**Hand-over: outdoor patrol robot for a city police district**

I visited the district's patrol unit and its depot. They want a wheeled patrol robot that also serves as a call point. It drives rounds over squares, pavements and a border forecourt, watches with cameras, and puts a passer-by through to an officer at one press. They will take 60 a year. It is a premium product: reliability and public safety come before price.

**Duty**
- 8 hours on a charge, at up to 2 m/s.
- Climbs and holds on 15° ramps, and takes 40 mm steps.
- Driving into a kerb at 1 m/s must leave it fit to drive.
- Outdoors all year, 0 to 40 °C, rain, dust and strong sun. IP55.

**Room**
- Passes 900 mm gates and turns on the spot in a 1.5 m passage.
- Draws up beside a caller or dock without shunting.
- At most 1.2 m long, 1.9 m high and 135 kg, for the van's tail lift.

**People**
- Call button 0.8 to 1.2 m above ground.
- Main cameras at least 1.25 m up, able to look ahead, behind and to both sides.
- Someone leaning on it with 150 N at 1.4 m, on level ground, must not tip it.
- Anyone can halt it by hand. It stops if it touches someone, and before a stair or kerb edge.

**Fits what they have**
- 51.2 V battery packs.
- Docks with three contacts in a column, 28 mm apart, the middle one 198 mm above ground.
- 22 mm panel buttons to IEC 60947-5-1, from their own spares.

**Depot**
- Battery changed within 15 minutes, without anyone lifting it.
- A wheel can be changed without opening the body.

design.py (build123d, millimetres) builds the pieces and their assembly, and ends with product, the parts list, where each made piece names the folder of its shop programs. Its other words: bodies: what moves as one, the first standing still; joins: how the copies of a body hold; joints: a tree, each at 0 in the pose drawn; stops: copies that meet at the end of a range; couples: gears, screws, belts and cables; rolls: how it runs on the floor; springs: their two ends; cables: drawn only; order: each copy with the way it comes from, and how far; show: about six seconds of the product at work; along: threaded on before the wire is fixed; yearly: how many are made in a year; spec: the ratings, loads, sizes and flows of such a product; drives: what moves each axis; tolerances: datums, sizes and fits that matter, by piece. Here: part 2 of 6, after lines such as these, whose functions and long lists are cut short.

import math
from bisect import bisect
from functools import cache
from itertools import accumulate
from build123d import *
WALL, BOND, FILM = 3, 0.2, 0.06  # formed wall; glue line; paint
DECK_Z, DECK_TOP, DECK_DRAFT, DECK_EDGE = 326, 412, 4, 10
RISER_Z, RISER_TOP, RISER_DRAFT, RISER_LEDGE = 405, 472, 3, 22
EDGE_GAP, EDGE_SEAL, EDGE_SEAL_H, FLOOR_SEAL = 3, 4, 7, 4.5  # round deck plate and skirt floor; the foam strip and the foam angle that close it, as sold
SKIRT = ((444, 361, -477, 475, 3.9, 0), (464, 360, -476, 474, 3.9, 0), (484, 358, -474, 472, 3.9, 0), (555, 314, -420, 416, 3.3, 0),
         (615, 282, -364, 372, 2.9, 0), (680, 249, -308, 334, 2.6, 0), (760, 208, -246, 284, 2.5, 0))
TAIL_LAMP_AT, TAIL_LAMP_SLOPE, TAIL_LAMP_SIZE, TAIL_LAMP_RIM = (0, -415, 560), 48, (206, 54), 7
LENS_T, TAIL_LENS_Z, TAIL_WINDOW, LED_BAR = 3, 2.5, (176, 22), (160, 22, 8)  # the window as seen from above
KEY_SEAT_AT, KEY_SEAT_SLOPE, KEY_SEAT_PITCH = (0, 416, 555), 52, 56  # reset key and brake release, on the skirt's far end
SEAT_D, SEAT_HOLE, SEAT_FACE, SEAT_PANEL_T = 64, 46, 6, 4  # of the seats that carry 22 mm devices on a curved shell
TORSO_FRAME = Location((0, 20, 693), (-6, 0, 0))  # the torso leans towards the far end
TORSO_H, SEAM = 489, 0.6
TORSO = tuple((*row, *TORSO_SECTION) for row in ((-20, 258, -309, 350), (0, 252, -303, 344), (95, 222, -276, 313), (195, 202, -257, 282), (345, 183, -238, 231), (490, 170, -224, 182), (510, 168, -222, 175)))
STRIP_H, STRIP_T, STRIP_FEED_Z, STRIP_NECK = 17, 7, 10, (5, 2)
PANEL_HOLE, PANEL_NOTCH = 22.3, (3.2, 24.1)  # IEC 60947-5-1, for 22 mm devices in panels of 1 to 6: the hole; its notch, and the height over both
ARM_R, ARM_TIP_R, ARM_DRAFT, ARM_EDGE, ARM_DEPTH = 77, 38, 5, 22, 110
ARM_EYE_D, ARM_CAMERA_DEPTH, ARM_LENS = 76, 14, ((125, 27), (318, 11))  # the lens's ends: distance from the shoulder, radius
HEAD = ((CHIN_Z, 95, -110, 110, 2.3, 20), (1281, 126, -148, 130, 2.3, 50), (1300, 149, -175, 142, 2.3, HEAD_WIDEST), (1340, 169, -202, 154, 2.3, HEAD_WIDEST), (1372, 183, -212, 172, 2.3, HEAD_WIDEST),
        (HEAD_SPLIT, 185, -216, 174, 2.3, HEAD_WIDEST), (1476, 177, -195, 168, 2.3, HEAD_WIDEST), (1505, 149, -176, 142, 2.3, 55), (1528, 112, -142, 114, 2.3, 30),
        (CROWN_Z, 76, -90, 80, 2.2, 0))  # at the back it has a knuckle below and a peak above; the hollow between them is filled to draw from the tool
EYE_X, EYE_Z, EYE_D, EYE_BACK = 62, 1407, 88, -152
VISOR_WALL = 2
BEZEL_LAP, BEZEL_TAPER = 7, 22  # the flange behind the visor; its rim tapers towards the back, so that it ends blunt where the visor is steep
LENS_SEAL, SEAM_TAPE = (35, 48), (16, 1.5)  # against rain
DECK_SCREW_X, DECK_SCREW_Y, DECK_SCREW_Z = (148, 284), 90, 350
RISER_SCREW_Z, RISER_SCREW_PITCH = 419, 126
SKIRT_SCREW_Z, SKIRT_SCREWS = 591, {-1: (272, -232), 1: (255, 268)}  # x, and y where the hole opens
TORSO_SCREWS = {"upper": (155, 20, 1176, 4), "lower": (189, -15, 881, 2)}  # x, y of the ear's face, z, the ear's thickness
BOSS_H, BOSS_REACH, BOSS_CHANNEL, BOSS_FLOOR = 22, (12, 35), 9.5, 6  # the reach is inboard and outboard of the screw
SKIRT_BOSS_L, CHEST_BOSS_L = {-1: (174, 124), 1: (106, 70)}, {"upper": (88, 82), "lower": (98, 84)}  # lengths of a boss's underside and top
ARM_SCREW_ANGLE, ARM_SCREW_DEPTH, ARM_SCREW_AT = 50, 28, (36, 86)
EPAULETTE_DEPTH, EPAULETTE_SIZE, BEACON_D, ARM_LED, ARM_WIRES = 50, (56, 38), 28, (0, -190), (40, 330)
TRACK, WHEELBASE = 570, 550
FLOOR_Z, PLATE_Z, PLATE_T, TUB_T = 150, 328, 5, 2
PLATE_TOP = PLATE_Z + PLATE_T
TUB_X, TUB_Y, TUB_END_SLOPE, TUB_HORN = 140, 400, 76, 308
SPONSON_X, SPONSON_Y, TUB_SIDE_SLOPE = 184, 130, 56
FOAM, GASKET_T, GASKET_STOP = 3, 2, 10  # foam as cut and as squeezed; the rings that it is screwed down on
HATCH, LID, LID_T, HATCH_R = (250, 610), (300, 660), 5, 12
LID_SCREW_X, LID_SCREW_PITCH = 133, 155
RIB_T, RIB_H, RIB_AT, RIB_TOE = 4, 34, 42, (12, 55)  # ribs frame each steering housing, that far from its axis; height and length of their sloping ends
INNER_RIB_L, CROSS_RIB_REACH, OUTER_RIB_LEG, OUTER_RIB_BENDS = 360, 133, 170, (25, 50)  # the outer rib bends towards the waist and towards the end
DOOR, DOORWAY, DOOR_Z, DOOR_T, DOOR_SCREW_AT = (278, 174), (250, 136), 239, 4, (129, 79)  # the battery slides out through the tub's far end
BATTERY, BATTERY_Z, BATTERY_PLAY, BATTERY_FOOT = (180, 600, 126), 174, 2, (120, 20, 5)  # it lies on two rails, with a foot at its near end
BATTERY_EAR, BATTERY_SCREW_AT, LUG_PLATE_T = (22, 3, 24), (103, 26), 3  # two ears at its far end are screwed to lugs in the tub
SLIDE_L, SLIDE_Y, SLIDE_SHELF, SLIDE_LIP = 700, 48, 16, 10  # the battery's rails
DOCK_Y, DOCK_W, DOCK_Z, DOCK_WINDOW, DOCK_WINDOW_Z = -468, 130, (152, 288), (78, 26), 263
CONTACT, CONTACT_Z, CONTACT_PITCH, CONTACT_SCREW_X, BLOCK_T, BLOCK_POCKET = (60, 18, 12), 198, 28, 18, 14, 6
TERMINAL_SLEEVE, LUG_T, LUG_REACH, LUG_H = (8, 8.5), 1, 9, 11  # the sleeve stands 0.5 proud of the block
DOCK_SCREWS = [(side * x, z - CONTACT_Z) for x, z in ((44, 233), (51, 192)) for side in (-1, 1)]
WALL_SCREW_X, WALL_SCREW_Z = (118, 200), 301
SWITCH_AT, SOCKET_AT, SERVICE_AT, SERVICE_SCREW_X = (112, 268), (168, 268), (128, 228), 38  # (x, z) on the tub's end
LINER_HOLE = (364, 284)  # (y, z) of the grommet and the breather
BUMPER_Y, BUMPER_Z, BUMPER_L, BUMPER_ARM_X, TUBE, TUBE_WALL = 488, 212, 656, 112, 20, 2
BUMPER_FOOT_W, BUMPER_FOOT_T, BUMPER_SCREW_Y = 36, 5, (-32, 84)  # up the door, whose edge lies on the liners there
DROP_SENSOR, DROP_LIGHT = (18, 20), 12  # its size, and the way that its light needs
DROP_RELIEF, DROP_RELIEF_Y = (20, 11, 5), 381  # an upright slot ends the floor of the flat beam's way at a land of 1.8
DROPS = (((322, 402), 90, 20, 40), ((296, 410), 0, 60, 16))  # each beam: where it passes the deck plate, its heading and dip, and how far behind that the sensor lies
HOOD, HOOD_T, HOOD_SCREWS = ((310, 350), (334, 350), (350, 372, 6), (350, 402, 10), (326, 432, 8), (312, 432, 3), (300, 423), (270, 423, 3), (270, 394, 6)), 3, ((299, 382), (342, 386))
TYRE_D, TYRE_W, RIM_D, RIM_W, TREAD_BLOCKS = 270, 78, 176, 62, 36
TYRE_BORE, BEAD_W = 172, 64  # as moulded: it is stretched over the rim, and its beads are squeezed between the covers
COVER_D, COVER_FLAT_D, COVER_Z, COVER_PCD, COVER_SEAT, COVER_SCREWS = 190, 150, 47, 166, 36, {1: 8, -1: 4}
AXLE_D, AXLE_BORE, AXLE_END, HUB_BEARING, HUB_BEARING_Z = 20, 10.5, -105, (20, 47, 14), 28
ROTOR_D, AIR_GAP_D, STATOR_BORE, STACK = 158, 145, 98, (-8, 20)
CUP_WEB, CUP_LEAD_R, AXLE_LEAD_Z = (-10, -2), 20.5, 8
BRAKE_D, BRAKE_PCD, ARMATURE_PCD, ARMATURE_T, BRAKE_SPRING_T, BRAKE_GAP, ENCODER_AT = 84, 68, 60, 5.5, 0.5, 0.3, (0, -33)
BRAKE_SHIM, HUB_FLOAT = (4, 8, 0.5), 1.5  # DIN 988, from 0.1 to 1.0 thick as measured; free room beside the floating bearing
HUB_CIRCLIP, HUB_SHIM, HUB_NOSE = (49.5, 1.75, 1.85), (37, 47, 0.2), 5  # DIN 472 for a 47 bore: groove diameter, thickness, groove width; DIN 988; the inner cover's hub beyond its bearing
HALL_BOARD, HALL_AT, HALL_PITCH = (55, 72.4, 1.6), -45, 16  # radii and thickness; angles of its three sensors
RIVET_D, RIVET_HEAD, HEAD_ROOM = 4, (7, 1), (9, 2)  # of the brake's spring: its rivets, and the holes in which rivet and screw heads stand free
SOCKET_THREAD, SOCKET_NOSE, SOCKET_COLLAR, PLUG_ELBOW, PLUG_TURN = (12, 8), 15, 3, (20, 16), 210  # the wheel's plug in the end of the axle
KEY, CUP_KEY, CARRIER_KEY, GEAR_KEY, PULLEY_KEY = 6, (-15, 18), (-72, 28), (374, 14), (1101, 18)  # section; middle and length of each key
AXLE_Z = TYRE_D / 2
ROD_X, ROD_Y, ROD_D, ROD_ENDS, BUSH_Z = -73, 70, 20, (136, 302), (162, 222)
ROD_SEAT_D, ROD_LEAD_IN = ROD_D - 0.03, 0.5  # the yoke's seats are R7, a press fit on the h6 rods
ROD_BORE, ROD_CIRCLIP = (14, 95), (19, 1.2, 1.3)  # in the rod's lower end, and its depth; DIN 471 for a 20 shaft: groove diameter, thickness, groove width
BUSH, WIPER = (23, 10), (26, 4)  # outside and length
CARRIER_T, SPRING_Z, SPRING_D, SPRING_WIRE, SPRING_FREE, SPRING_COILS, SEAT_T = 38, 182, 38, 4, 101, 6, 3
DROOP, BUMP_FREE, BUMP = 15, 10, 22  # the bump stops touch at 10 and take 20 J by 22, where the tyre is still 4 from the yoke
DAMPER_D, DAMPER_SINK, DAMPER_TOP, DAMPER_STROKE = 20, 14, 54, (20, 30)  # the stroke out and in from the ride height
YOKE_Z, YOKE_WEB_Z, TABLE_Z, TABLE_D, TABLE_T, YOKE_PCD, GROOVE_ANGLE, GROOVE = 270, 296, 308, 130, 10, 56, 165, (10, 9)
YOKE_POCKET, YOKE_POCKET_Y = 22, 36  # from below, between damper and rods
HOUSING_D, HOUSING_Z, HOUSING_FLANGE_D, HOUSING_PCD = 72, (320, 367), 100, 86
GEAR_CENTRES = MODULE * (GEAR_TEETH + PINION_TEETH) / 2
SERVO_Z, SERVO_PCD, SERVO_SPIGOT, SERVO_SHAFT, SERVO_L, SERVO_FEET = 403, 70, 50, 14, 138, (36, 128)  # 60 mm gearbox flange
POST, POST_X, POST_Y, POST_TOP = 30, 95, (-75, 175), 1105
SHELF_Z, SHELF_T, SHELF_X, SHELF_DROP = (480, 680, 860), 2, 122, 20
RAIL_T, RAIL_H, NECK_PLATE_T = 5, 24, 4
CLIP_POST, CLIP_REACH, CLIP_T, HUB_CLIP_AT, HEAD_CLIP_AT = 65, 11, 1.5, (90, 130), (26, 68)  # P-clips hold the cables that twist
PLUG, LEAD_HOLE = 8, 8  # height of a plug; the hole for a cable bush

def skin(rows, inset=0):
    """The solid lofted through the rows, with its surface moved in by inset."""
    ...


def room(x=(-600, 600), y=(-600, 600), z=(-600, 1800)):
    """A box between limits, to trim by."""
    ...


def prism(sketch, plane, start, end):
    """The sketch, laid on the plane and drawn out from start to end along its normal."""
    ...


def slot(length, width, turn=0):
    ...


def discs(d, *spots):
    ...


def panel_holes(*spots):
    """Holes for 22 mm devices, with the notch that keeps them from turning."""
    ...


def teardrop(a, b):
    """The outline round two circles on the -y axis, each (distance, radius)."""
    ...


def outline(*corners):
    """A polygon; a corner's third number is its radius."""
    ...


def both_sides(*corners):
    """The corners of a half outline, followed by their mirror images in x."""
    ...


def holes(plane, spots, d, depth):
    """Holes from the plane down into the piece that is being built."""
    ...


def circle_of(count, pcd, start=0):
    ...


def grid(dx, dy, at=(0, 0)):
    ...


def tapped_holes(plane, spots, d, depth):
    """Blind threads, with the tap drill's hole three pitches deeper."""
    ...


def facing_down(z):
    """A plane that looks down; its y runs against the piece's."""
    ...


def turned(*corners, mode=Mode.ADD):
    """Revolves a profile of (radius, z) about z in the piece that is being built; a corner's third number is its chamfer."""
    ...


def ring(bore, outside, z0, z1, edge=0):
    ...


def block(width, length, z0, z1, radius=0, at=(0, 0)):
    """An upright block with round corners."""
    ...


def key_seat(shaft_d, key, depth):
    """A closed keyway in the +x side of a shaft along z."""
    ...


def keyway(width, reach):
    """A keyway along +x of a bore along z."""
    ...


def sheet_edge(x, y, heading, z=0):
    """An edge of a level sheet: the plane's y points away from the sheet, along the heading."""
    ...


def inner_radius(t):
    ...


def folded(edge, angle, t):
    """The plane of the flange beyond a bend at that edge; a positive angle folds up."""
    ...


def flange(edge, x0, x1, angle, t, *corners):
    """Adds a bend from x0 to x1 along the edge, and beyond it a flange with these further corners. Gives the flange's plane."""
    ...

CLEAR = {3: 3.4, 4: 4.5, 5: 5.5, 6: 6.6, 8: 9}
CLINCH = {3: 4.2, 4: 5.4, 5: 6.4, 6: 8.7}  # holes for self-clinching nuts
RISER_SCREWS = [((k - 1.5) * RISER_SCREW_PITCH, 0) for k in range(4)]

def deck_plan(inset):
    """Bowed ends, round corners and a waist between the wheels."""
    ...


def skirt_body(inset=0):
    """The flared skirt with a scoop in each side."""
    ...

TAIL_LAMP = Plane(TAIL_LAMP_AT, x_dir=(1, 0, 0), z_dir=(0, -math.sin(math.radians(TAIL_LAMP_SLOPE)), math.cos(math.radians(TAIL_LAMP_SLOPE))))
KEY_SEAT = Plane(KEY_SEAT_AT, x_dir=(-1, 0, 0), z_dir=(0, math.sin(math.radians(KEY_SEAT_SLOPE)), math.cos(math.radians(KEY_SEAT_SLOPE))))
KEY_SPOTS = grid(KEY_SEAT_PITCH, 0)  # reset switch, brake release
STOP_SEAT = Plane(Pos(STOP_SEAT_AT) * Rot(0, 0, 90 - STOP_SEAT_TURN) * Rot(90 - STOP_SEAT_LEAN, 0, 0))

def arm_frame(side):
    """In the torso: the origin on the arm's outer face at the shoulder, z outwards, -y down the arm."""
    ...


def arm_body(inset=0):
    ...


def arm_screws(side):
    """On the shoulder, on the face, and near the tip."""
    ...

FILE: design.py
def light_strip(end):
    """Half of the LED strip round the waist, with a neck in its middle where it is fed."""
    with BuildPart() as p:
        add(skin(TORSO, -STRIP_T))
        add(room(y=(end * 1.5, end * 600), z=(0, STRIP_H)), mode=Mode.INTERSECT)
        add(skin(TORSO, -BOND), mode=Mode.SUBTRACT)
        add(room((-STRIP_NECK[0] / 2, STRIP_NECK[0] / 2), (0, end * 600), (-1, STRIP_H + 1)) - skin(TORSO, -STRIP_NECK[1]), mode=Mode.SUBTRACT)
    return p.part


def lamp_outline(inset):
    return outline(*((x, y, 22 - inset) for x, y in both_sides((TAIL_LAMP_SIZE[0] / 2 - inset, inset - TAIL_LAMP_SIZE[1] / 2), (TAIL_LAMP_SIZE[0] / 2 - inset, TAIL_LAMP_SIZE[1] / 2 - inset))))


def make_tail_lamp_rim():
    """Follows the skirt, and has a flat ledge for the lens."""
    with BuildPart() as p:
        add(prism(lamp_outline(0) - lamp_outline(TAIL_LAMP_RIM + 3), Plane.XY, -10, TAIL_LENS_Z + LENS_T + 0.5))
        add(prism(lamp_outline(TAIL_LAMP_RIM), Plane.XY, TAIL_LENS_Z, 10), mode=Mode.SUBTRACT)
        add(TAIL_LAMP.location.inverse() * skin(SKIRT, -BOND), mode=Mode.SUBTRACT)
    return p.part


def make_tail_lamp_lens():
    with BuildPart() as p:
        with BuildSketch():
            add(lamp_outline(TAIL_LAMP_RIM + 0.3))
        extrude(amount=LENS_T)
    return p.part


def device_seat(face, spots, shell):
    """Its spigots locate it in the shell; the nuts lie inside them, behind a thin panel."""
    with BuildPart() as p:
        with BuildSketch(Plane.XY.offset(SEAT_FACE)):
            add(face)
        extrude(amount=-14)
        chamfer(p.faces().sort_by(Axis.Z)[-1].edges(), 1.5)
        add(shell, mode=Mode.SUBTRACT)
        add(prism(discs(SEAT_HOLE - 0.6, *spots), Plane.XY, -6, SEAT_FACE - 1))
        holes(Plane.XY.offset(SEAT_FACE - SEAT_PANEL_T), spots, SEAT_HOLE - 6, 10)
        add(prism(panel_holes(*spots), Plane.XY, 0, SEAT_FACE), mode=Mode.SUBTRACT)
    return p.part


def make_stop_seat():
    return device_seat(discs(SEAT_D), [(0, 0)], STOP_SEAT.location.inverse() * skin(TORSO, -BOND / 2))


def make_key_seat():
    return device_seat(slot(KEY_SEAT_PITCH + SEAT_D, SEAT_D), KEY_SPOTS, KEY_SEAT.location.inverse() * skin(SKIRT, -BOND))


EPAULETTE_R = (ARM_R + EPAULETTE_DEPTH * math.tan(math.radians(ARM_DRAFT))) / math.cos(math.radians(ARM_DRAFT)) + BOND


def make_epaulette():
    """The lens of a shoulder's beacon, bent to the shoulder's curve."""
    shoulder = Solid.make_cylinder(EPAULETTE_R, 100, Plane((0, -50, BOND - EPAULETTE_R), x_dir=(0, 0, -1), z_dir=(0, 1, 0)))
    with BuildPart() as p:
        thicken((shoulder.faces().filter_by(GeomType.CYLINDER)[0] & prism(slot(*EPAULETTE_SIZE, 90), Plane.XY, -8, 8)).face(), LENS_T)
    return p.part


def make_arm_light_guide():
    with BuildPart() as p:
        with BuildSketch():
            add(teardrop(*((s, r + 5) for s, r in ARM_LENS)))
        extrude(amount=2)
    return p.part


def make_arm_lens():
    with BuildPart() as p:
        with BuildSketch():
            add(teardrop(*ARM_LENS))
        extrude(amount=2)
    return p.part


def arm_mount(side):
    """The side camera's funnel. Its foot is bonded to the back shell, and the arm is screwed to its two wings."""
    flank, face, _ = arm_screws(side)
    with BuildPart() as p:
        turned((PANEL_HOLE / 2, -ARM_CAMERA_DEPTH - WALL), (23, -ARM_CAMERA_DEPTH - WALL), (44, -8), (44, -WALL), (ARM_EYE_D / 2 - 0.4, -WALL), (ARM_EYE_D / 2 - 0.4, 0.6), (34, 0.6),
               (19, -ARM_CAMERA_DEPTH), (PANEL_HOLE / 2, -ARM_CAMERA_DEPTH))
        add(prism(outline((side * 46, -8), (side * 30, -24), (-side * 34, -22), (-side * 44, -94), (-side * 26, -96), (side * 46, -62)), Plane.XY, -8, -WALL))
        add(prism(discs(12), face, -16, -WALL))
        add(room((side * 30, side * 46), (-62, -26), (-ARM_DEPTH, -5)) - arm_frame(side).inverse() * skin(TORSO, -BOND))
        wing = Rot(0, 0, side * ARM_SCREW_ANGLE) * prism(outline((36, -4), (90, -4), (90, -35), (60, -35), (36, -12)), Plane.YZ, -6, 6)
        add(wing & arm_body(WALL + FILM))
        for seat in (flank, face):
            holes(seat, [(0, 0)], 2.8, 14.5)
    return p.part


def make_left_arm_mount():
    return arm_mount(1)


def make_right_arm_mount():
    return arm_mount(-1)


def arm_post(side):
    """Stands on the back shell, and takes the screw near the arm's tip."""
    with BuildPart() as p:
        add(room((-15, 15), (-80, 8), (-26, -WALL - BOND - 2 * FILM)))
        add((arm_frame(side) * arm_screws(side)[2].location).inverse() * skin(TORSO, -BOND), mode=Mode.SUBTRACT)
        holes(Plane.XY, [(0, 0)], 2.8, 14.5)
    return p.part


def make_left_arm_post():
    return arm_post(1)


def make_right_arm_post():
    return arm_post(-1)


def screw_boss(wall, at, side, way, lengths):
    """A boss round its seat's origin. The screw comes along its channel and bears on its floor. The channel runs out into the wall beyond the screw's mouth,
    and the boss is bonded to the wall all round it, so rain that comes in by the mouth can only leave by it.
    Bosses are bonded while they are screwed to a jig that copies the rack, so the glue line takes up the shell's scatter."""
    (under, top), (inboard, outboard), h, half = lengths, BOSS_REACH, BOSS_H / 2, BOSS_CHANNEL / 2
    with BuildPart() as p:
        add(prism(outline((0, -h), (way * under, -h), (way * top, h), (0, h)), Plane.YZ, -side * inboard, side * outboard))
        add(Pos(at).inverse() * wall, mode=Mode.INTERSECT)
        add(room((-side * half, side * outboard), (way * BOSS_FLOOR, way * under), (-half, half)), mode=Mode.SUBTRACT)
        holes(Plane((0, 0, 0), z_dir=(0, -way, 0)), [(0, 0)], CLEAR[4], BOSS_FLOOR)
    return p.part


def skirt_seat(side, end):
    return side * SKIRT_SCREWS[end][0], POST_Y[end > 0] + end * (POST / 2 + RAIL_T), SKIRT_SCREW_Z


def skirt_boss(side, end):
    at = skirt_seat(side, end)
    return screw_boss(skirt_body(WALL + BOND), at, side, end, SKIRT_BOSS_L[end])


def torso_seat(side, level, back=False):
    x, y, z, ear = TORSO_SCREWS[level]
    return side * x, y + back * ear, z


@cache
def inside_torso():
    return TORSO_FRAME * (skin(TORSO, WALL + BOND) & room(z=(0, TORSO_H)))


def chest_boss(side, level):
    return screw_boss(inside_torso(), torso_seat(side, level), side, -1, CHEST_BOSS_L[level])


def back_boss(side, level):
    """Takes the insert for the screw that draws chest shell, ear and back shell together. Its nose stands clear of the chest shell and the seam's tape."""
    here, heights = Pos(torso_seat(side, level, True)).inverse(), {"upper": (-16, 6), "lower": (-6, 16)}[level]
    with BuildPart() as p:
        add(room((-side * 12, side * 18), (0, 100), heights))
        add(here * inside_torso(), mode=Mode.INTERSECT)
        add(here * TORSO_FRAME * (room(y=(-600, SEAM_TAPE[0] / 2 + 1), z=(0, TORSO_H + 10)) - skin(TORSO, WALL + SEAM_TAPE[1] + 1.2)), mode=Mode.SUBTRACT)
        holes(Plane.XZ, [(0, 0)], 5, 14)
    return p.part


def eye_bezel(side):
    """A funnel from the visor to the lens, round the lens's axis; z looks forward."""
    here = eye_plane(side).location.inverse()
    with BuildPart() as p:
        turned((0, 0), (EYE_D / 2, 0), (EYE_D / 2 + BEZEL_LAP, BEZEL_TAPER), (EYE_D / 2 + BEZEL_LAP, 70), (0, 70))
        add(here * skin(HEAD, WALL + VISOR_WALL + 2 * BOND), mode=Mode.INTERSECT)
        add(here * skin(HEAD, WALL + 2 * VISOR_WALL + 2 * BOND), mode=Mode.SUBTRACT)
        add(prism(discs(EYE_D - 0.8), Plane.XY, 0, 70) & here * skin(HEAD, WALL - 1))
        turned((0, -1), (LENS_SEAL[0] / 2, -1), (LENS_SEAL[0] / 2, 2), (EYE_D / 2 - 3, 12), (EYE_D / 2 - 3, 80), (0, 80), mode=Mode.SUBTRACT)
    return p.part


def make_lens_seal():
    with BuildPart() as p:
        add(ring(*LENS_SEAL, -FOAM, 0))
    return p.part


def eye_plane(side):
    return Plane((side * EYE_X, EYE_BACK, EYE_Z), x_dir=(1, 0, 0), z_dir=(0, -1, 0))


def make_left_near_skirt_boss():
    return skirt_boss(1, -1)


def make_right_near_skirt_boss():
    return skirt_boss(-1, -1)


def make_left_far_skirt_boss():
    return skirt_boss(1, 1)


def make_right_far_skirt_boss():
    return skirt_boss(-1, 1)


def make_left_upper_chest_boss():
    return chest_boss(1, "upper")


def make_right_upper_chest_boss():
    return chest_boss(-1, "upper")


def make_left_lower_chest_boss():
    return chest_boss(1, "lower")


def make_right_lower_chest_boss():
    return chest_boss(-1, "lower")


def make_left_upper_back_boss():
    return back_boss(1, "upper")


def make_right_upper_back_boss():
    return back_boss(-1, "upper")


def make_left_lower_back_boss():
    return back_boss(1, "lower")


def make_right_lower_back_boss():
    return back_boss(-1, "lower")


def make_left_eye_bezel():
    return eye_bezel(1)


def make_right_eye_bezel():
    return eye_bezel(-1)


# ---------------------------------------------------------------- chassis: one aluminium weldment

CORNERS = [Pos(x, y) * Rot(0, 0, 0 if x > 0 else 180) for x, y in grid(TRACK, WHEELBASE)]
HOUSING_SCREWS = circle_of(4, HOUSING_PCD, 45)
SERVO_FOOT_SCREWS = grid(*SERVO_FEET, (-GEAR_CENTRES, 0))
LID_SCREWS = [(side * LID_SCREW_X, k * LID_SCREW_PITCH) for side in (-1, 1) for k in range(-2, 3)]
DOOR_SCREWS = [(i * DOOR_SCREW_AT[0] / 3, j * DOOR_SCREW_AT[1]) for i in (-3, -1, 1, 3) for j in (-1, 1)]
BUMPER_FEET = grid(2 * BUMPER_ARM_X, 0)
BUMPER_SCREWS = [(x, y) for x, _ in BUMPER_FEET for y in BUMPER_SCREW_Y]
WALL_SCREWS = [(side * x, 0) for x in WALL_SCREW_X for side in (-1, 1)]
HUB_CLIPS = [Pos(i * (TRACK / 2 - HUB_CLIP_AT[0]), j * (WHEELBASE / 2 - HUB_CLIP_AT[1]), PLATE_TOP + CLIP_POST) * Rot(0, 0, 90 + 90 * i) for i, j in grid(2, 2)]
HEAD_CLIPS = [Pos(side * HEAD_CLIP_AT[0], HEAD_CLIP_AT[1], SHELF_Z[2] + CLIP_POST) * Rot(0, 0, 90 + 90 * side) for side in (1, -1)]
END_WALL = folded(sheet_edge(0, TUB_Y, 90, FLOOR_Z), TUB_END_SLOPE, TUB_T)
SIDE_WALL = folded(sheet_edge(SPONSON_X, 0, 0, FLOOR_Z), TUB_SIDE_SLOPE, TUB_T)


def drop_beams(hand):
    """The sensors' faces in a hood at the far end, with z along the beam."""
    return [Pos(hand * x, y, -PLATE_T / 2) * Rot(0, 0, 90 - hand * (90 - heading)) * Rot(0, 90 + dip, 0) * Pos(0, 0, -back) for (x, y), heading, dip, back in DROPS]


def drop_windows(hand):
    """A slot in the deck plate for each beam."""
    with BuildSketch() as s:
        for (x, y), heading, dip, _ in DROPS:
            with Locations((hand * x, y)):
                SlotOverall(round((DROP_LIGHT + PLATE_T * math.cos(math.radians(dip))) / math.sin(math.radians(dip))) + 3, DROP_LIGHT + 3, rotation=heading)
    return s.sketch


def hood_screws(hand):
    return [(hand * x, y) for x, y in HOOD_SCREWS]


ENDS = [Location(), Rot(0, 0, 180)]  # a piece that is built for the far end, and its copy at the near end
HOODS = [(hand, end * Pos(0, 0, PLATE_TOP)) for hand in (1, -1) for end in ENDS]


def clip_posts(clips):
    return [tuple((clip * Pos(CLIP_REACH, 0)).position)[:2] for clip in clips]


def up_wall(wall, z, depth=0):
    """How far up a wall of the tub height z lies, at a depth behind its outer face."""
    return (z - wall.origin.Z - depth * wall.z_dir.Z) / wall.y_dir.Z


def wall_point(wall, z, depth=0):
    return wall.from_local_coords((0, up_wall(wall, z, depth), depth))


def on_tub(end, x, z, proud=0):
    """The plane on the outside of the tub's near (-1) or far (+1) end, or so much proud of it."""
    out = -END_WALL.z_dir
    return Plane((x, end * wall_point(END_WALL, z, -proud).Y, z), x_dir=(-end, 0, 0), z_dir=(0, end * out.Y, out.Z))


DOOR_SEAT, BUMPER_FOOT = on_tub(1, 0, DOOR_Z), on_tub(1, 0, BUMPER_Z, GASKET_T + DOOR_T)


def make_tub():
    corner, end_l, side_l = 2 * TUB_T, up_wall(END_WALL, PLATE_Z, TUB_T), up_wall(SIDE_WALL, PLATE_Z, TUB_T)
    with BuildPart() as p:
        with BuildSketch(Plane.XY.offset(FLOOR_Z)):
            add(outline(*both_sides((TUB_X, -TUB_Y), (TUB_X, -SPONSON_Y, TUB_T), (SPONSON_X, -SPONSON_Y), (SPONSON_X, SPONSON_Y), (TUB_X, SPONSON_Y, TUB_T), (TUB_X, TUB_Y))))
        extrude(amount=TUB_T)
        for way in (-1, 1):
            flange(sheet_edge(0, way * TUB_Y, way * 90, FLOOR_Z), -TUB_X, TUB_X, TUB_END_SLOPE, TUB_T,
                   (TUB_X, 3 * corner), (TUB_HORN, end_l - corner), (TUB_HORN, end_l), (-TUB_HORN, end_l), (-TUB_HORN, end_l - corner), (-TUB_X, 3 * corner))
            flange(sheet_edge(way * SPONSON_X, 0, 90 - way * 90, FLOOR_Z), -SPONSON_Y, SPONSON_Y, TUB_SIDE_SLOPE, TUB_T, (SPONSON_Y, side_l), (-SPONSON_Y, side_l))
        add(prism(outline(*both_sides((59, -58, 4), (59, 58, 4))), on_tub(-1, 0, 220), -TUB_T, 0), mode=Mode.SUBTRACT)  # behind the dock
        for at in (SWITCH_AT, SOCKET_AT):
            holes(on_tub(-1, *at), [(0, 0)], PANEL_HOLE, TUB_T)
        holes(on_tub(-1, *SERVICE_AT), [(-14, 0)], 16, TUB_T)
        holes(on_tub(-1, *SERVICE_AT), grid(2 * SERVICE_SCREW_X, 0), CLINCH[3], TUB_T)
        holes(on_tub(-1, 0, WALL_SCREW_Z), WALL_SCREWS, CLINCH[5], TUB_T)  # the welding jig holds it here; screws close the threads afterwards
        add(DOOR_SEAT.location * block(*DOORWAY, -TUB_T, 0, HATCH_R), mode=Mode.SUBTRACT)
        holes(DOOR_SEAT, DOOR_SCREWS, CLINCH[5], TUB_T)
    return p.part


def well_liner(hand):
    """Closes the tub towards a wheel; built for the corner at +y, on the side given."""
    t, floor = TUB_T, FLOOR_Z + TUB_T
    start = SPONSON_Y + t
    end_y = [wall_point(END_WALL, z, t).Y - start for z in (floor, PLATE_Z)]
    side_x = [wall_point(SIDE_WALL, z, t).X - TUB_X - t for z in (floor, PLATE_Z)]
    with BuildPart() as p:
        leg = Plane((hand * (TUB_X - t), start, 0), x_dir=(0, 0, -hand), z_dir=(hand, 0, 0))
        edge = Plane(leg.location * Rot(0, 0, 180))
        low, high = hand * floor, hand * PLATE_Z
        with BuildSketch(leg):
            add(outline((-low, 0), (-low, end_y[0], t + 0.5), (-high, end_y[1]), (-high, 0)))
            if hand < 0:
                add(discs(14, (LINER_HOLE[1], LINER_HOLE[0] - start)), mode=Mode.SUBTRACT)
        extrude(amount=t)
        flange(edge, low, high, 90, t, (high, side_x[1]), (low, side_x[0], t + 0.5))
    return p.part


def make_left_well_liner():
    return well_liner(1)


def make_right_well_liner():
    return well_liner(-1)

def make_deck_plate():
    with BuildPart() as p:
        with BuildSketch():
            add(deck_plan(WALL + EDGE_GAP))
            RectangleRounded(*HATCH, HATCH_R, mode=Mode.SUBTRACT)
            add(discs(5, *LID_SCREWS) + discs(4, *clip_posts(HUB_CLIPS)), mode=Mode.SUBTRACT)
            for hand, hood in HOODS:
                add(Pos(0, 0, -PLATE_TOP) * hood * (drop_windows(hand) + discs(4, *hood_screws(hand))), mode=Mode.SUBTRACT)
            for corner in CORNERS:
                add(corner * (discs(HOUSING_D + 0.3) + discs(CLEAR[6], *HOUSING_SCREWS) + discs(5, *SERVO_FOOT_SCREWS)), mode=Mode.SUBTRACT)
        extrude(amount=PLATE_T)
    return p.part


# The ribs are built about a steering axis, with +x outwards and the waist at -y. They take a wheel's loads to the liner, its flange and the end wall:
# 3.75 kN upward, 3 kN fore and aft at the axle or 1 kN sideways at the ground stay within what the plate bears as welded
RIB_LAP = (RIB_T + 0.3, RIB_H / 2)  # the inner rib and the cross ribs are halved into each other


def make_inner_rib():
    half, (toe, slope) = INNER_RIB_L / 2, RIB_TOE
    with BuildPart() as p:
        with BuildSketch():
            add(outline(*both_sides((half, 0), (half, toe), (half - slope, RIB_H))))
            with Locations(*grid(2 * RIB_AT, 0)):
                Rectangle(*RIB_LAP, align=(Align.CENTER, Align.MIN), mode=Mode.SUBTRACT)
        extrude(amount=RIB_T)
    return p.part


def make_cross_rib():
    """Runs from the lid's edge under the servo's bracket to the outer rib."""
    end, (toe, slope) = RIB_AT - RIB_T / 2, RIB_TOE
    with BuildPart() as p:
        with BuildSketch():
            add(outline((-CROSS_RIB_REACH, 0), (end, 0), (end, RIB_H), (slope - CROSS_RIB_REACH, RIB_H), (-CROSS_RIB_REACH, toe)))
            with Locations((-RIB_AT, RIB_H)):
                Rectangle(*RIB_LAP, align=(Align.CENTER, Align.MAX), mode=Mode.SUBTRACT)
        extrude(amount=RIB_T)
    return p.part


def make_outer_rib():
    """One leg crosses the liner's flange, and the other ends on the inner rib. Turned over, it serves the other hand."""
    half, flat, closing = RIB_H / 2, RIB_AT + RIB_T / 2, math.radians(OUTER_RIB_BENDS[1])
    legs = OUTER_RIB_LEG, (2 * RIB_AT - RIB_T - inner_radius(RIB_T) * (1 - math.cos(closing))) / math.sin(closing)
    with BuildPart() as p:
        with BuildSketch():
            Rectangle(RIB_H, 2 * flat)
        extrude(amount=RIB_T)
        for way, angle, leg in zip((-1, 1), OUTER_RIB_BENDS, legs):
            flange(sheet_edge(0, way * flat, way * 90), -half, half, angle, RIB_T, (half, leg), (-half, leg))
    return p.part


def drop_hood(hand):
    """Bedded in sealant over two windows in the deck plate, and aims a sensor through each."""
    (d, length), beams = DROP_SENSOR, drop_beams(hand)
    with BuildPart() as p:
        with BuildSketch():
            add(outline(*((hand * x, *rest) for x, *rest in HOOD)))
        extrude(amount=HOOD_T)
        add([beam * block(d + 6, d + 6, 6 - length, 2 * DROPS[0][3], 3) & prism(outline(*((hand * x, *rest) for x, *rest in HOOD)), Plane.XY, 0, 50) for beam in beams])
        for beam in beams:
            add(beam * prism(discs(DROP_LIGHT + 1), Plane.XY, 0, 100), mode=Mode.SUBTRACT)
            holes(Plane(beam), [(0, 0)], d + 2 * BOND, length + 10)
        add(prism(slot(*DROP_RELIEF[:2], 90), Plane((beams[0].position.X, DROP_RELIEF_Y, 0)), 0, DROP_RELIEF[2]), mode=Mode.SUBTRACT)
        holes(Plane.XY.offset(HOOD_T), hood_screws(hand), CLEAR[4], HOOD_T)
    return p.part


def make_left_drop_hood():
    return drop_hood(1)


def make_right_drop_hood():
    return drop_hood(-1)


BRACKET_T = 3


def wall_bracket(width, foot, screw_z, lean, spots, thread, t=BRACKET_T):
    """An angle whose outer corner lies at the origin. The foot points to -y, and the upright, with holes for clinch nuts, leans over it."""
    setback, slant = 2 * t * math.tan(math.radians(45 + lean / 2)), (screw_z - (WALL + GASKET_T) * math.sin(math.radians(lean)) - PLATE_TOP) / math.cos(math.radians(lean))
    with BuildPart() as p:
        with BuildSketch():
            add(outline(*both_sides((width / 2, -foot, 3), (width / 2, -setback))))
        extrude(amount=t)
        top = slant - setback + 9
        upright = flange(sheet_edge(0, -setback, 90), -width / 2, width / 2, 90 + lean, t, (width / 2, top, 3), (-width / 2, top, 3))
        holes(upright.offset(t), [(x, slant - setback) for x, _ in spots], CLINCH[thread], t)
        for (a, _), (b, _) in zip(spots, spots[1:]):  # between its screws only a low web stays
            add(prism(outline((a + 14, 12, 10), (b - 14, 12, 10), (b - 14, top + 1), (a + 14, top + 1)), upright, 0, t), mode=Mode.SUBTRACT)
    return p.part


def bracket_place(seat):
    """Where the welding jig stands the wall bracket behind a seat on a shell's outside. A foam pad between the two takes up their scatter and the shell's growth in the sun."""
    inside = seat.offset(-WALL - GASKET_T)
    return Plane(inside.origin - inside.y_dir * (inside.origin.Z - PLATE_TOP) / inside.y_dir.Z, x_dir=-seat.x_dir, z_dir=(0, 0, 1)).location


def make_deck_bracket():
    return wall_bracket(24, 26, DECK_SCREW_Z, DECK_DRAFT, [(0, 0)], 5)


def make_riser_rail():
    return wall_bracket(3 * RISER_SCREW_PITCH + 20, 16, RISER_SCREW_Z, RISER_DRAFT, RISER_SCREWS, 4)


DOCK = Plane((0, DOCK_Y, CONTACT_Z), x_dir=(-1, 0, 0), z_dir=(0, 1, 0))  # z points into the tub
CONTACTS = [(0, k * CONTACT_PITCH) for k in (-1, 0, 1)]
CONTACT_SCREWS, TERMINALS = ([(side * CONTACT_SCREW_X, y) for _, y in CONTACTS] for side in (1, -1))


def dock_reach(z):
    """From the dock's face to the tub's wall."""
    return -DOCK_Y - wall_point(END_WALL, z).Y


def make_dock_housing():
    """A channel, whose flanges end on the tub's wall."""
    t, x = TUB_T, DOCK_W / 2
    low, high = DOCK_Z[0] + 2 * t - CONTACT_Z, DOCK_Z[1] - 2 * t - CONTACT_Z
    with BuildPart() as p:
        with BuildSketch():
            add(outline(*both_sides((x, low), (x, high))))
            with Locations(*CONTACTS):
                SlotOverall(CONTACT[0] + 4, CONTACT[1] + 4, mode=Mode.SUBTRACT)
            with Locations((0, DOCK_WINDOW_Z - CONTACT_Z)):
                SlotOverall(*DOCK_WINDOW, mode=Mode.SUBTRACT)
            add(discs(CLEAR[4], *DOCK_SCREWS), mode=Mode.SUBTRACT)
        extrude(amount=t)
        for y, heading, z in ((high, 90, DOCK_Z[1]), (low, -90, DOCK_Z[0] + t)):
            flange(sheet_edge(0, y, heading), -x, x, 90, t, (x, dock_reach(z) - 2 * t), (-x, dock_reach(z) - 2 * t))
    return p.part


def make_dock_cheek():
    """Closes a side of the channel, and is welded tight all round."""
    t, (low, high) = TUB_T, (DOCK_Z[0] + TUB_T, DOCK_Z[1] - TUB_T)
    with BuildPart() as p:
        with BuildSketch():
            add(outline((t, low, t + 0.2), (dock_reach(low), low), (dock_reach(high), high), (t, high, t + 0.2)))
        extrude(amount=t)
    return p.part


DOCK_THREAD = 9.5


def make_contact_block():
    """The contacts are potted in it, and it is bedded in sealant behind the dock's face.
    A copper sleeve joins each lug to its contact, so no plastic lies in a terminal's clamp."""
    with BuildPart() as p:
        with BuildSketch():
            RectangleRounded(114, 84, 4)
            add(discs(CLEAR[4], *CONTACT_SCREWS) + discs(TERMINAL_SLEEVE[0] + 0.2, *TERMINALS), mode=Mode.SUBTRACT)
        extrude(amount=BLOCK_T)
        with BuildSketch():
            with Locations(*CONTACTS):
                SlotOverall(CONTACT[0] + 0.4, CONTACT[1] + 0.4)
        extrude(amount=BLOCK_POCKET, mode=Mode.SUBTRACT)
        tapped_holes(facing_down(0), [(x, -y) for x, y in DOCK_SCREWS], 4, DOCK_THREAD)
    return p.part


def make_charging_contact():
    with BuildPart() as p:
        with BuildSketch():
            SlotOverall(*CONTACT[:2])
        extrude(amount=-CONTACT[2])
        chamfer(p.faces().sort_by(Axis.Z)[0].edges(), 1.5)
        tapped_holes(Plane.XY, grid(2 * CONTACT_SCREW_X, 0), 4, 7)
    return p.part


def square_tube(start, end):
    """Along y."""
    with BuildPart() as p:
        with BuildSketch(Plane.XZ.offset(-start)):
            RectangleRounded(TUBE, TUBE, 2 * TUBE_WALL)
            RectangleRounded(TUBE - 2 * TUBE_WALL, TUBE - 2 * TUBE_WALL, TUBE_WALL, mode=Mode.SUBTRACT)
        extrude(amount=start - end)
    return p.part


BUMPER_ROOT = wall_point(END_WALL, BUMPER_Z, -GASKET_T - DOOR_T - BUMPER_FOOT_T).Y


def make_bumper_bar():
    with BuildPart() as p:
        add(square_tube(-BUMPER_L / 2, BUMPER_L / 2))
        holes(Plane.YZ.offset(-TUBE / 2 + TUBE_WALL), grid(2 * BUMPER_ARM_X, 0), 6, TUBE_WALL)  # vents for the arms
        holes(Plane.YZ.offset(TUBE / 2), [(BUMPER_ARM_X, 0)], 6, TUBE_WALL)  # the safety edge's lead
    return p.part


def make_bumper_arm():
    with BuildPart() as p:
        add(square_tube(-10, BUMPER_Y - TUBE / 2 - BUMPER_ROOT))
        split(bisect_by=Plane((0, 0, 0), z_dir=BUMPER_FOOT.z_dir))
    return p.part


def make_bumper_foot():
    low, high = BUMPER_SCREW_Y
    with BuildPart() as p:
        with BuildSketch():
            with Locations((0, (low + high) / 2)):
                RectangleRounded(BUMPER_FOOT_W, high - low + 24, 8)
            add(discs(CLEAR[6], (0, low), (0, high)) + discs(LEAD_HOLE), mode=Mode.SUBTRACT)
        extrude(amount=BUMPER_FOOT_T)
    return p.part


DOOR_PLACE = DOOR_SEAT.offset(GASKET_T).location
BATTERY_END = BATTERY[1] / 2


def make_battery_door():
    """Carries the bumper, which comes off with it and leaves the battery's way free."""
    foot = Plane(DOOR_PLACE.inverse() * BUMPER_FOOT.location)
    with BuildPart() as p:
        with BuildSketch():
            RectangleRounded(*DOOR, HATCH_R)
            add(discs(CLEAR[5], *DOOR_SCREWS), mode=Mode.SUBTRACT)
        extrude(amount=DOOR_T)
        holes(foot, BUMPER_SCREWS, CLINCH[6], DOOR_T)
        holes(foot, [(BUMPER_ARM_X, 0)], LEAD_HOLE, DOOR_T)  # the safety edge's lead
    return p.part


def make_battery_rail():
    """A Z that stands on the tub's floor. The battery's corner lies at the origin: on the shelf, and beside the lip."""
    t, half = TUB_T, SLIDE_L / 2
    leg, edge = BATTERY_Z - FLOOR_Z - 3 * t, BATTERY_PLAY - t
    with BuildPart() as p:
        with BuildSketch(Plane.XY.offset(-t)):
            add(outline((edge - SLIDE_SHELF, -half), (edge, -half), (edge, half), (edge - SLIDE_SHELF, half)))
        extrude(amount=t)
        flange(sheet_edge(edge, 0, 0, -t), -half, half, 90, t, (half, SLIDE_LIP, 6), (-half, SLIDE_LIP, 6))
        flange(sheet_edge(edge - SLIDE_SHELF, 0, 180, -t), -half, half, -90, t, (half, leg), (-half, leg))
    return p.part


def make_battery_keeper():
    """Stands on the tub's floor. The battery's foot slides under its lip, with 0.5 of play."""
    t, half, (_, foot, high) = TUB_T, BATTERY_FOOT[0] / 2 - 10, BATTERY_FOOT
    rise = BATTERY_Z + high + 0.5 - FLOOR_Z - 2 * t
    with BuildPart() as p:
        with BuildSketch():
            add(outline(*both_sides((half, 0), (half, rise))))
        extrude(amount=t)
        flange(sheet_edge(0, rise, 90), -half, half, 90, t, (half, foot - 4, 4), (-half, foot - 4, 4))
    return p.part


def make_battery_lug():
    """Stands in the corner between floor and liner."""
    (x, up), inner, wall, floor = BATTERY_SCREW_AT, BATTERY[0] / 2 + BATTERY_PLAY + TUB_T + 1, TUB_X - TUB_T, FLOOR_Z + TUB_T
    top = BATTERY_Z + up + BATTERY_EAR[2] / 2
    with BuildPart() as p:
        with BuildSketch():
            add(outline((inner, floor), (wall - 6, floor), (wall, floor + 6), (wall, top), (inner, top, 4)))
            add(discs(CLINCH[5], (x, BATTERY_Z + up)), mode=Mode.SUBTRACT)
        extrude(amount=LUG_PLATE_T)
    return p.part


def gasket(cover, opening, screws):
    """Closed-cell foam as cut. It goes all round each screw's stop ring."""
    with BuildPart() as p:
        with BuildSketch():
            RectangleRounded(*cover, HATCH_R)
            RectangleRounded(*opening, HATCH_R, mode=Mode.SUBTRACT)
            add(discs(GASKET_STOP + 0.4, *screws), mode=Mode.SUBTRACT)
        extrude(amount=FOAM)
    return p.part


def make_lid_gasket():
    return gasket(LID, HATCH, LID_SCREWS)


def make_door_gasket():
    return gasket(DOOR, DOORWAY, DOOR_SCREWS)


# ---------------------------------------------------------------- wheel: a direct-drive hub motor, along z with +z outwards

HUB = Plane((0, 0, AXLE_Z), x_dir=(0, 1, 0), z_dir=(1, 0, 0)).location
HUB_BEARING_END = HUB_BEARING_Z + HUB_BEARING[2]
CARRIER_FACES = (ROD_X - CARRIER_T / 2, ROD_X + CARRIER_T / 2)
BRAKE_SCREWS, ENCODER_SCREWS = circle_of(3, BRAKE_PCD, 90), grid(16, 0, ENCODER_AT)
ARMATURE_SCREWS, ARMATURE_RIVETS = circle_of(3, ARMATURE_PCD), circle_of(3, ARMATURE_PCD, 60)
SPRING_FACE = HUB_BEARING_Z - BRAKE_SHIM[2]
ARMATURE_Z = (SPRING_FACE - BRAKE_SPRING_T - ARMATURE_T, SPRING_FACE - BRAKE_SPRING_T)
AXLE_KEY_DEPTH, KEY_REACH = 3.5, 2.8  # DIN 6885 for a 6 mm key: into the shaft, and into the hub


def cover_screws(face):
    return circle_of(COVER_SCREWS[face], COVER_PCD, 180 / COVER_SCREWS[face])


def make_axle():
    r, seat, collar = AXLE_D / 2, AXLE_D / 2 - 0.01, 14  # the outer bearing's seat is g6: its ring stands still, slips on by hand with the cover, and floats
    shoulder = HUB_BEARING_Z - HUB_FLOAT
    with BuildPart() as p:
        turned((AXLE_BORE / 2, AXLE_END), (r, AXLE_END, 1), (r, CUP_WEB[1]), (collar, CUP_WEB[1], 0.5), (collar, shoulder, 0.5), (seat, shoulder), (seat, HUB_BEARING_END, 1), (AXLE_BORE / 2, HUB_BEARING_END, 0.5))
        for key in (CUP_KEY, CARRIER_KEY):
            key_seat(AXLE_D, key, AXLE_KEY_DEPTH)
        holes(Plane.XZ.offset(collar), [(0, AXLE_LEAD_Z)], LEAD_HOLE, 2 * collar)  # the leads leave the bore here
        holes(facing_down(AXLE_END), [(0, 0)], SOCKET_THREAD[0], SOCKET_THREAD[1] + 3)
    return p.part


def make_seal_sleeve():
    with BuildPart() as p:
        add(ring(AXLE_D + 0.04, SEAL[0], CARRIER_FACES[1], -HUB_BEARING_END, 0.4))
    return p.part


def make_stator_cup():
    bore, (back, floor) = AXLE_D / 2 + 0.02, CUP_WEB
    with BuildPart() as p:
        turned((bore, -HUB_BEARING_Z, 0.5), (14, -HUB_BEARING_Z), (17, -HUB_BEARING_Z + 3), (17, back), (51, back), (51, STACK[0]), (STATOR_BORE / 2 - 0.02, STACK[0]),
               (STATOR_BORE / 2 - 0.02, STACK[1], 0.8), (45, STACK[1], 0.5), (45, floor), (bore, floor, 0.5))
        keyway(KEY, AXLE_D / 2 + KEY_REACH)
        holes(Plane.XY.offset(floor), grid(0, 2 * CUP_LEAD_R), 6, floor - back)
        holes(Plane.XY.offset(floor), BRAKE_SCREWS, CLEAR[4], floor - back)
        holes(Plane.XY.offset(floor), ENCODER_SCREWS, 3, floor - back)
    return p.part


def make_rim():
    half, seat = RIM_W / 2, ROTOR_D / 2 + 0.02
    with BuildPart() as p:
        turned((seat, -half, 0.5), (RIM_D / 2, -half, 1), (RIM_D / 2, half, 1), (seat, half, 0.5), (seat, STACK[0]), (seat - 2, STACK[0]), (seat - 2, STACK[0] - 4), (seat, STACK[0] - 4))
        tapped_holes(Plane.XY.offset(half), cover_screws(1), 4, 10)
        tapped_holes(facing_down(-half), cover_screws(-1), 4, 10)
    return p.part


COVER_RECESS, ARMATURE_THREAD = (36, 72, 43.5), 9  # inner and outer radius, floor


HUB_SEAT = HUB_BEARING[1] / 2 - 0.018  # P7 stays tight up to 80 C; the cover is warmed to take its bearing
CLIP_FACE = HUB_BEARING_Z - HUB_SHIM[2] - HUB_CIRCLIP[1]
ENCODER_RING = (54, 70)


def wheel_cover(face, *middle):
    """A dished cover with a spigot for the rim and a bearing seat; middle is its profile from the flat face inwards, and along the seat to the spigot's face."""
    spigot = ROTOR_D / 2 - 0.05
    inner, outer, floor = COVER_RECESS
    with BuildPart() as p:
        turned((spigot, HUB_BEARING_Z, 0.5), (spigot, RIM_W / 2), (COVER_D / 2, RIM_W / 2, 0.5), (COVER_D / 2, 35), (COVER_FLAT_D / 2, COVER_Z), *middle)
        add(ring(2 * inner, 2 * outer, HUB_BEARING_Z, floor), mode=Mode.SUBTRACT)
        holes(Plane.XY.offset(COVER_Z), cover_screws(face), CLEAR[4], COVER_Z - RIM_W / 2)
        holes(Plane.XY.offset(COVER_Z), cover_screws(face), 8, COVER_Z - COVER_SEAT)
    return p.part


def make_outer_cover():
    with BuildPart() as p:
        add(wheel_cover(1, (14, COVER_Z), (13, COVER_Z + 1), (0, COVER_Z + 1), (0, HUB_BEARING_END + 1.5), (19, HUB_BEARING_END + 1.5), (19, HUB_BEARING_END),
                        (HUB_SEAT, HUB_BEARING_END), (HUB_SEAT, HUB_BEARING_Z, 0.5)))
        tapped_holes(facing_down(HUB_BEARING_Z), ARMATURE_SCREWS, 4, ARMATURE_THREAD)
        holes(facing_down(HUB_BEARING_Z), ARMATURE_RIVETS, *HEAD_ROOM)
    return p.part


SEAL, SEAL_Z = (25, 35, 7), 44


def lip_seal(shaft, outside, width):
    """As sold: its coat is larger than its seat, and its lip smaller than its shaft."""
    with BuildPart() as p:
        turned((shaft / 2 + 1, 0), (outside / 2 + 0.1, 0, 0.5), (outside / 2 + 0.1, width), (shaft / 2 + 1, width), (shaft / 2 - 0.4, width / 2))
    return p.part


def make_inner_cover():
    """Its bearing locates the wheel: the outer ring lies between shoulder and shimmed circlip, and the axle's nut clamps the inner ring against the stator cup."""
    top, nose, pilot = SEAL_Z + SEAL[2], HUB_BEARING_Z - HUB_NOSE, ENCODER_RING[0] / 2 - 0.05
    with BuildPart() as p:
        add(wheel_cover(-1, (24, COVER_Z), (24, top, 0.5), (SEAL[1] / 2, top, 0.5), (SEAL[1] / 2, SEAL_Z), (16, SEAL_Z), (16, HUB_BEARING_END),
                        (HUB_SEAT, HUB_BEARING_END), (HUB_SEAT, nose, 0.5), (pilot, nose, 0.5), (pilot, HUB_BEARING_Z)))
        add(ring(HUB_BEARING[1] - 1, HUB_CIRCLIP[0], CLIP_FACE, CLIP_FACE + HUB_CIRCLIP[2]), mode=Mode.SUBTRACT)
    return p.part


def make_tyre():
    r, half, bead = TYRE_D / 2, TYRE_W / 2, BEAD_W / 2
    with BuildPart() as p:
        with BuildSketch(Plane.XZ):
            add(outline((TYRE_BORE / 2, -bead), (COVER_D / 2 + 1, -bead), (COVER_D / 2 + 8, -half, 8), (r - 4, -half, 20), (r + 0.8, 0, 110), (r - 4, half, 20), (COVER_D / 2 + 8, half, 8), (COVER_D / 2 + 1, bead), (TYRE_BORE / 2, bead)))
        revolve(axis=Axis.Z)
        for z in (-9, 9):
            add(ring(TYRE_D - 7, TYRE_D + 2, z - 1.5, z + 1.5), mode=Mode.SUBTRACT)
        notches = [prism(outline((r - 21, side * (half + 1)), (r + 2, side * (half + 1)), (r + 2, side * 14), (r - 9, side * 25)), Plane.XZ, -3, 3) for side in (-1, 1)]
        add([Rot(0, 0, 360 * (k + 0.5) / TREAD_BLOCKS) * notch for notch in notches for k in range(TREAD_BLOCKS)], mode=Mode.SUBTRACT)
    return p.part


def make_hub_stator():
    with BuildPart() as p:
        add(ring(STATOR_BORE, AIR_GAP_D, *STACK))
        add(ring(108, 138, STACK[0] - 6, STACK[1] + 6, 3))  # end turns
    return p.part


def make_hall_board():
    """Lies on the inboard end turns. Its three sensors stand on the stator's teeth, beside the magnets."""
    (inner, outer, t), face, half = HALL_BOARD, STACK[0] - 6, math.radians(HALL_PITCH + 5)
    with BuildPart() as p:
        add(ring(2 * inner, 2 * outer, face - t, face))
        add(prism(outline((0, 0), *((2 * outer, side * 2 * outer * math.tan(half)) for side in (-1, 1))), Plane.XY, face - t, face), mode=Mode.INTERSECT)
        add([Rot(0, 0, k * HALL_PITCH) * block(1.6, 4, face, STACK[0], at=(outer - 1, 0)) for k in (-1, 0, 1)])
    return p.part


def make_hub_rotor():
    return ring(AIR_GAP_D + 1.2, ROTOR_D, *STACK, 0.3)


def make_brake_magnet():
    with BuildPart() as p:
        add(ring(50, BRAKE_D, CUP_WEB[1], ARMATURE_Z[0] - BRAKE_GAP, 0.5))
        holes(facing_down(CUP_WEB[1]), [(x, -y) for x, y in BRAKE_SCREWS], 4, 10)
    return p.part


def make_brake_armature():
    """Hangs by three rivets on its spring, and touches no screw: without current the magnet pulls it across the gap."""
    with BuildPart() as p:
        add(ring(42, BRAKE_D, *ARMATURE_Z))
        holes(Plane.XY.offset(ARMATURE_Z[1]), ARMATURE_SCREWS, HEAD_ROOM[0], ARMATURE_T)
        add(prism(discs(RIVET_D, *ARMATURE_RIVETS), Plane.XY, ARMATURE_Z[1], SPRING_FACE))
        add(prism(discs(RIVET_HEAD[0], *ARMATURE_RIVETS), Plane.XY, SPRING_FACE, SPRING_FACE + RIVET_HEAD[1]))
    return p.part


def make_brake_spring():
    """A flat ring, screwed to the cover between the rivets. It carries the torque, and bends by the gap.
    The shims under it set the gap. They are chosen with a depth gauge before the cover goes on: rim to magnet, less cover's flange to armature.
    Their steps of 0.1 and the located bearing's own play leave 0.15 to 0.45."""
    with BuildPart() as p:
        with BuildSketch(Plane.XY.offset(ARMATURE_Z[1])):
            Circle(ARMATURE_PCD / 2 + 6)
            Circle(ARMATURE_PCD / 2 - 6, mode=Mode.SUBTRACT)
            add(discs(RIVET_D, *ARMATURE_RIVETS) + discs(4.1, *ARMATURE_SCREWS), mode=Mode.SUBTRACT)
        extrude(amount=BRAKE_SPRING_T)
    return p.part


def make_axle_socket():
    """Screwed into the axle's end. It is slim enough to pass the carrier and the nut."""
    r, nose, length = SOCKET_THREAD[0] / 2, SOCKET_NOSE / 2, SOCKET_THREAD[1]
    with BuildPart() as p:
        turned((0, -length), (r, -length, 0.6), (r, 0), (9, 0), (9, SOCKET_COLLAR), (nose, SOCKET_COLLAR), (nose, SOCKET_COLLAR + length, 0.6), (0, SOCKET_COLLAR + length))
    return p.part


def make_hub_plug():
    (reach, z), r = PLUG_ELBOW, SOCKET_NOSE / 2 + 2
    with BuildPart() as p:
        turned((0, SOCKET_COLLAR), (r, SOCKET_COLLAR, 0.5), (r, z + 7, 2), (0, z + 7))
        add(prism(discs(11, (0, z)), Plane.YZ, 0, reach))
        holes(facing_down(SOCKET_COLLAR), [(0, 0)], SOCKET_NOSE, SOCKET_THREAD[1] + 1)
    return p.part


def make_encoder_head():
    with BuildPart() as p:
        add(block(24, 12, CUP_WEB[0] - 6, CUP_WEB[0], 2, ENCODER_AT))
        add(block(8, 12, CUP_WEB[0] - 12, CUP_WEB[0], 0, ENCODER_AT))
        holes(Plane.XY.offset(CUP_WEB[0]), ENCODER_SCREWS, CLEAR[3], 6)
    return p.part


def make_encoder_ring():
    return ring(*ENCODER_RING, -HUB_BEARING_Z, -HUB_BEARING_Z + 5)


# ---------------------------------------------------------------- suspension: two sliding pillars and a coil-over damper

RODS, YOKE_SCREWS = grid(0, 2 * ROD_Y, (ROD_X, 0)), circle_of(6, YOKE_PCD, GROOVE_ANGLE + 30)
YOKE_POCKETS = grid(0, 2 * YOKE_POCKET_Y, (ROD_X, 0))
ROD_THREAD, BUFFER, DROOP_STOP_T, ROD_WASHER = 17, (ROD_D - 0.5, 32), 5, (ROD_D + 0.1, 28, 2)
ROD_LOCK_WASHER = (8.7, 13.5, 2.5)  # DIN 25201, under the rod's screw
DROOP_STOP_Z = BUSH_Z[0] - DROOP - DROOP_STOP_T
ROD_GROOVE_Z = DROOP_STOP_Z - ROD_WASHER[2] - ROD_CIRCLIP[1]  # the flank that the circlip lies on
DAMPER_SOCKET = (DAMPER_D + 0.5, DAMPER_SINK + 0.5)


def carrier_outline():
    """Seen along the axle."""
    end, post, low, top = ROD_Y + CARRIER_T / 2, ROD_Y - CARRIER_T / 2, BUSH_Z[0] - AXLE_Z, BUSH_Z[1] - AXLE_Z
    return outline(*both_sides((14, -22, 14), (post - 6, low, 12), (end, low), (end, top), (post, top), (post, SPRING_Z - AXLE_Z, 10)))


def make_carrier():
    """Each post has a wiper and a PTFE-lined bush at both ends, with grease between them."""
    top = Plane((0, BUSH_Z[1] - AXLE_Z, 0), x_dir=(1, 0, 0), z_dir=(0, 1, 0))
    with BuildPart() as p:
        with BuildSketch():
            add(carrier_outline())
            Circle(AXLE_D / 2 + 0.02, mode=Mode.SUBTRACT)
        extrude(amount=CARRIER_T / 2, both=True)
        add(prism(slot(2 * ROD_Y + CARRIER_T, CARRIER_T), top, -200, 0), mode=Mode.INTERSECT)
        keyway(KEY, AXLE_D / 2 + KEY_REACH)
        holes(top, grid(2 * ROD_Y, 0), BUSH[0], BUSH_Z[1] - BUSH_Z[0])
        for end in (top, top.offset(BUSH_Z[0] - BUSH_Z[1] + WIPER[1])):
            holes(end, grid(2 * ROD_Y, 0), *WIPER)
        holes(top.offset(SPRING_Z - BUSH_Z[1]), [(0, 0)], *DAMPER_SOCKET)
        tapped_holes(top.offset(SPRING_Z - BUSH_Z[1] - DAMPER_SOCKET[1]), [(0, 0)], 8, 13.5)
    return p.part


def make_guide_bush():
    """Hangs from the end of the post, behind the wiper."""
    return ring(ROD_D + 0.06, BUSH[0] + 0.06, -WIPER[1] - BUSH[1], -WIPER[1], 0.3)


def make_rod_wiper():
    """As sold: its lip is smaller than the rod."""
    outside, length = WIPER[0] / 2 + 0.1, WIPER[1]
    with BuildPart() as p:
        turned((BUSH[0] / 2, -length), (outside, -length, 0.4), (outside, 0), (ROD_D / 2 - 0.3, 0), (ROD_D / 2 - 0.3, -0.5))
    return p.part


def make_guide_rod():
    """Solid at the yoke, where it is bent most; the lower end is bored out for lightness."""
    length, groove = ROD_ENDS[1] - ROD_ENDS[0], ROD_GROOVE_Z - ROD_ENDS[0]
    bore, depth = ROD_BORE
    with BuildPart() as p:
        turned((0, depth), (bore / 2, depth), (bore / 2, 0, ROD_LEAD_IN), (ROD_D / 2, 0, 1), (ROD_D / 2, length, 1), (0, length))
        tapped_holes(Plane.XY.offset(length), [(0, 0)], 8, ROD_THREAD)
        add(ring(ROD_CIRCLIP[0], ROD_D + 1, groove, groove + ROD_CIRCLIP[2]), mode=Mode.SUBTRACT)
    return p.part


def make_rod_circlip():
    """Carries the washer and the droop stop."""
    groove, t, _ = ROD_CIRCLIP
    with BuildPart() as p:
        add(ring(groove, groove + 5.2, 0, t))
        add(room((0, ROD_D), (-1.5, 1.5)), mode=Mode.SUBTRACT)
    return p.part


def make_rod_cap():
    """Shuts the rod's bore, which is waxed against rust. As sold, its ribs are larger than the bore."""
    ribs, head = ROD_BORE[0] / 2 + 0.04, ROD_D / 2 - 1
    with BuildPart() as p:
        turned((0, -1.5), (head, -1.5, 0.5), (head, 0), (ribs, 0), (ribs, 10, 1), (0, 10))
    return p.part


def yoke_outline():
    end = ROD_Y + CARRIER_T / 2
    return outline((42, -42, 34), (42, 42, 34), (-8, 42, 30), (CARRIER_FACES[1] - 10, end, 12), (CARRIER_FACES[0], end, 18), (CARRIER_FACES[0], -end, 18), (CARRIER_FACES[1] - 10, -end, 12), (-8, -42, 30))


def cable_groove():
    with BuildSketch() as s:
        with PolarLocations(55, 1, GROOVE_ANGLE):
            SlotOverall(140, GROOVE[0])
    return s.sketch


def make_yoke():
    """The rods are pressed in to the floors of their seats, and a screw draws each against its floor."""
    with BuildPart() as p:
        with BuildSketch(Plane.XY.offset(YOKE_Z)):
            add(yoke_outline())
        extrude(amount=TABLE_Z - YOKE_Z)
        add(room(x=(CARRIER_FACES[1], 100), z=(0, YOKE_WEB_Z)), mode=Mode.SUBTRACT)
        add(prism(cable_groove(), Plane.XY, TABLE_Z - GROOVE[1], TABLE_Z), mode=Mode.SUBTRACT)
        top = Plane.XY.offset(TABLE_Z)
        holes(top, RODS, CLEAR[8], TABLE_Z - YOKE_Z)
        holes(top, [(ROD_X, 0), *YOKE_SCREWS], CLEAR[6], TABLE_Z - YOKE_Z)
        holes(facing_down(YOKE_Z), RODS, ROD_SEAT_D, ROD_ENDS[1] - YOKE_Z)
        add([Solid.make_cone(ROD_SEAT_D / 2 + ROD_LEAD_IN, ROD_SEAT_D / 2, ROD_LEAD_IN, Plane((*rod, YOKE_Z))) for rod in RODS], mode=Mode.SUBTRACT)
        holes(facing_down(YOKE_Z), YOKE_POCKETS, YOKE_POCKET, YOKE_WEB_Z - YOKE_Z)
        holes(Plane.XY.offset(YOKE_WEB_Z + 6), YOKE_SCREWS, 11, 6)
    return p.part


SPRING_L = YOKE_Z - SPRING_Z - 2 * SEAT_T
SPRING_GUIDE = SPRING_D / 2 - SPRING_WIRE - 1
DAMPER_ROD_END = DAMPER_TOP - 12 - DAMPER_STROKE[0]  # piston and guide take 12


def make_coil_spring():
    return ring(SPRING_D - 2 * SPRING_WIRE, SPRING_D, 0, SPRING_L)

def make_spring_seat():
    with BuildPart() as p:
        turned((CLEAR[6] / 2, -SEAT_T - 5), (SPRING_GUIDE, -SEAT_T - 5, 1), (SPRING_GUIDE, -SEAT_T), (SPRING_D / 2, -SEAT_T), (SPRING_D / 2, 0, 0.5), (CLEAR[6] / 2, 0))
    return p.part
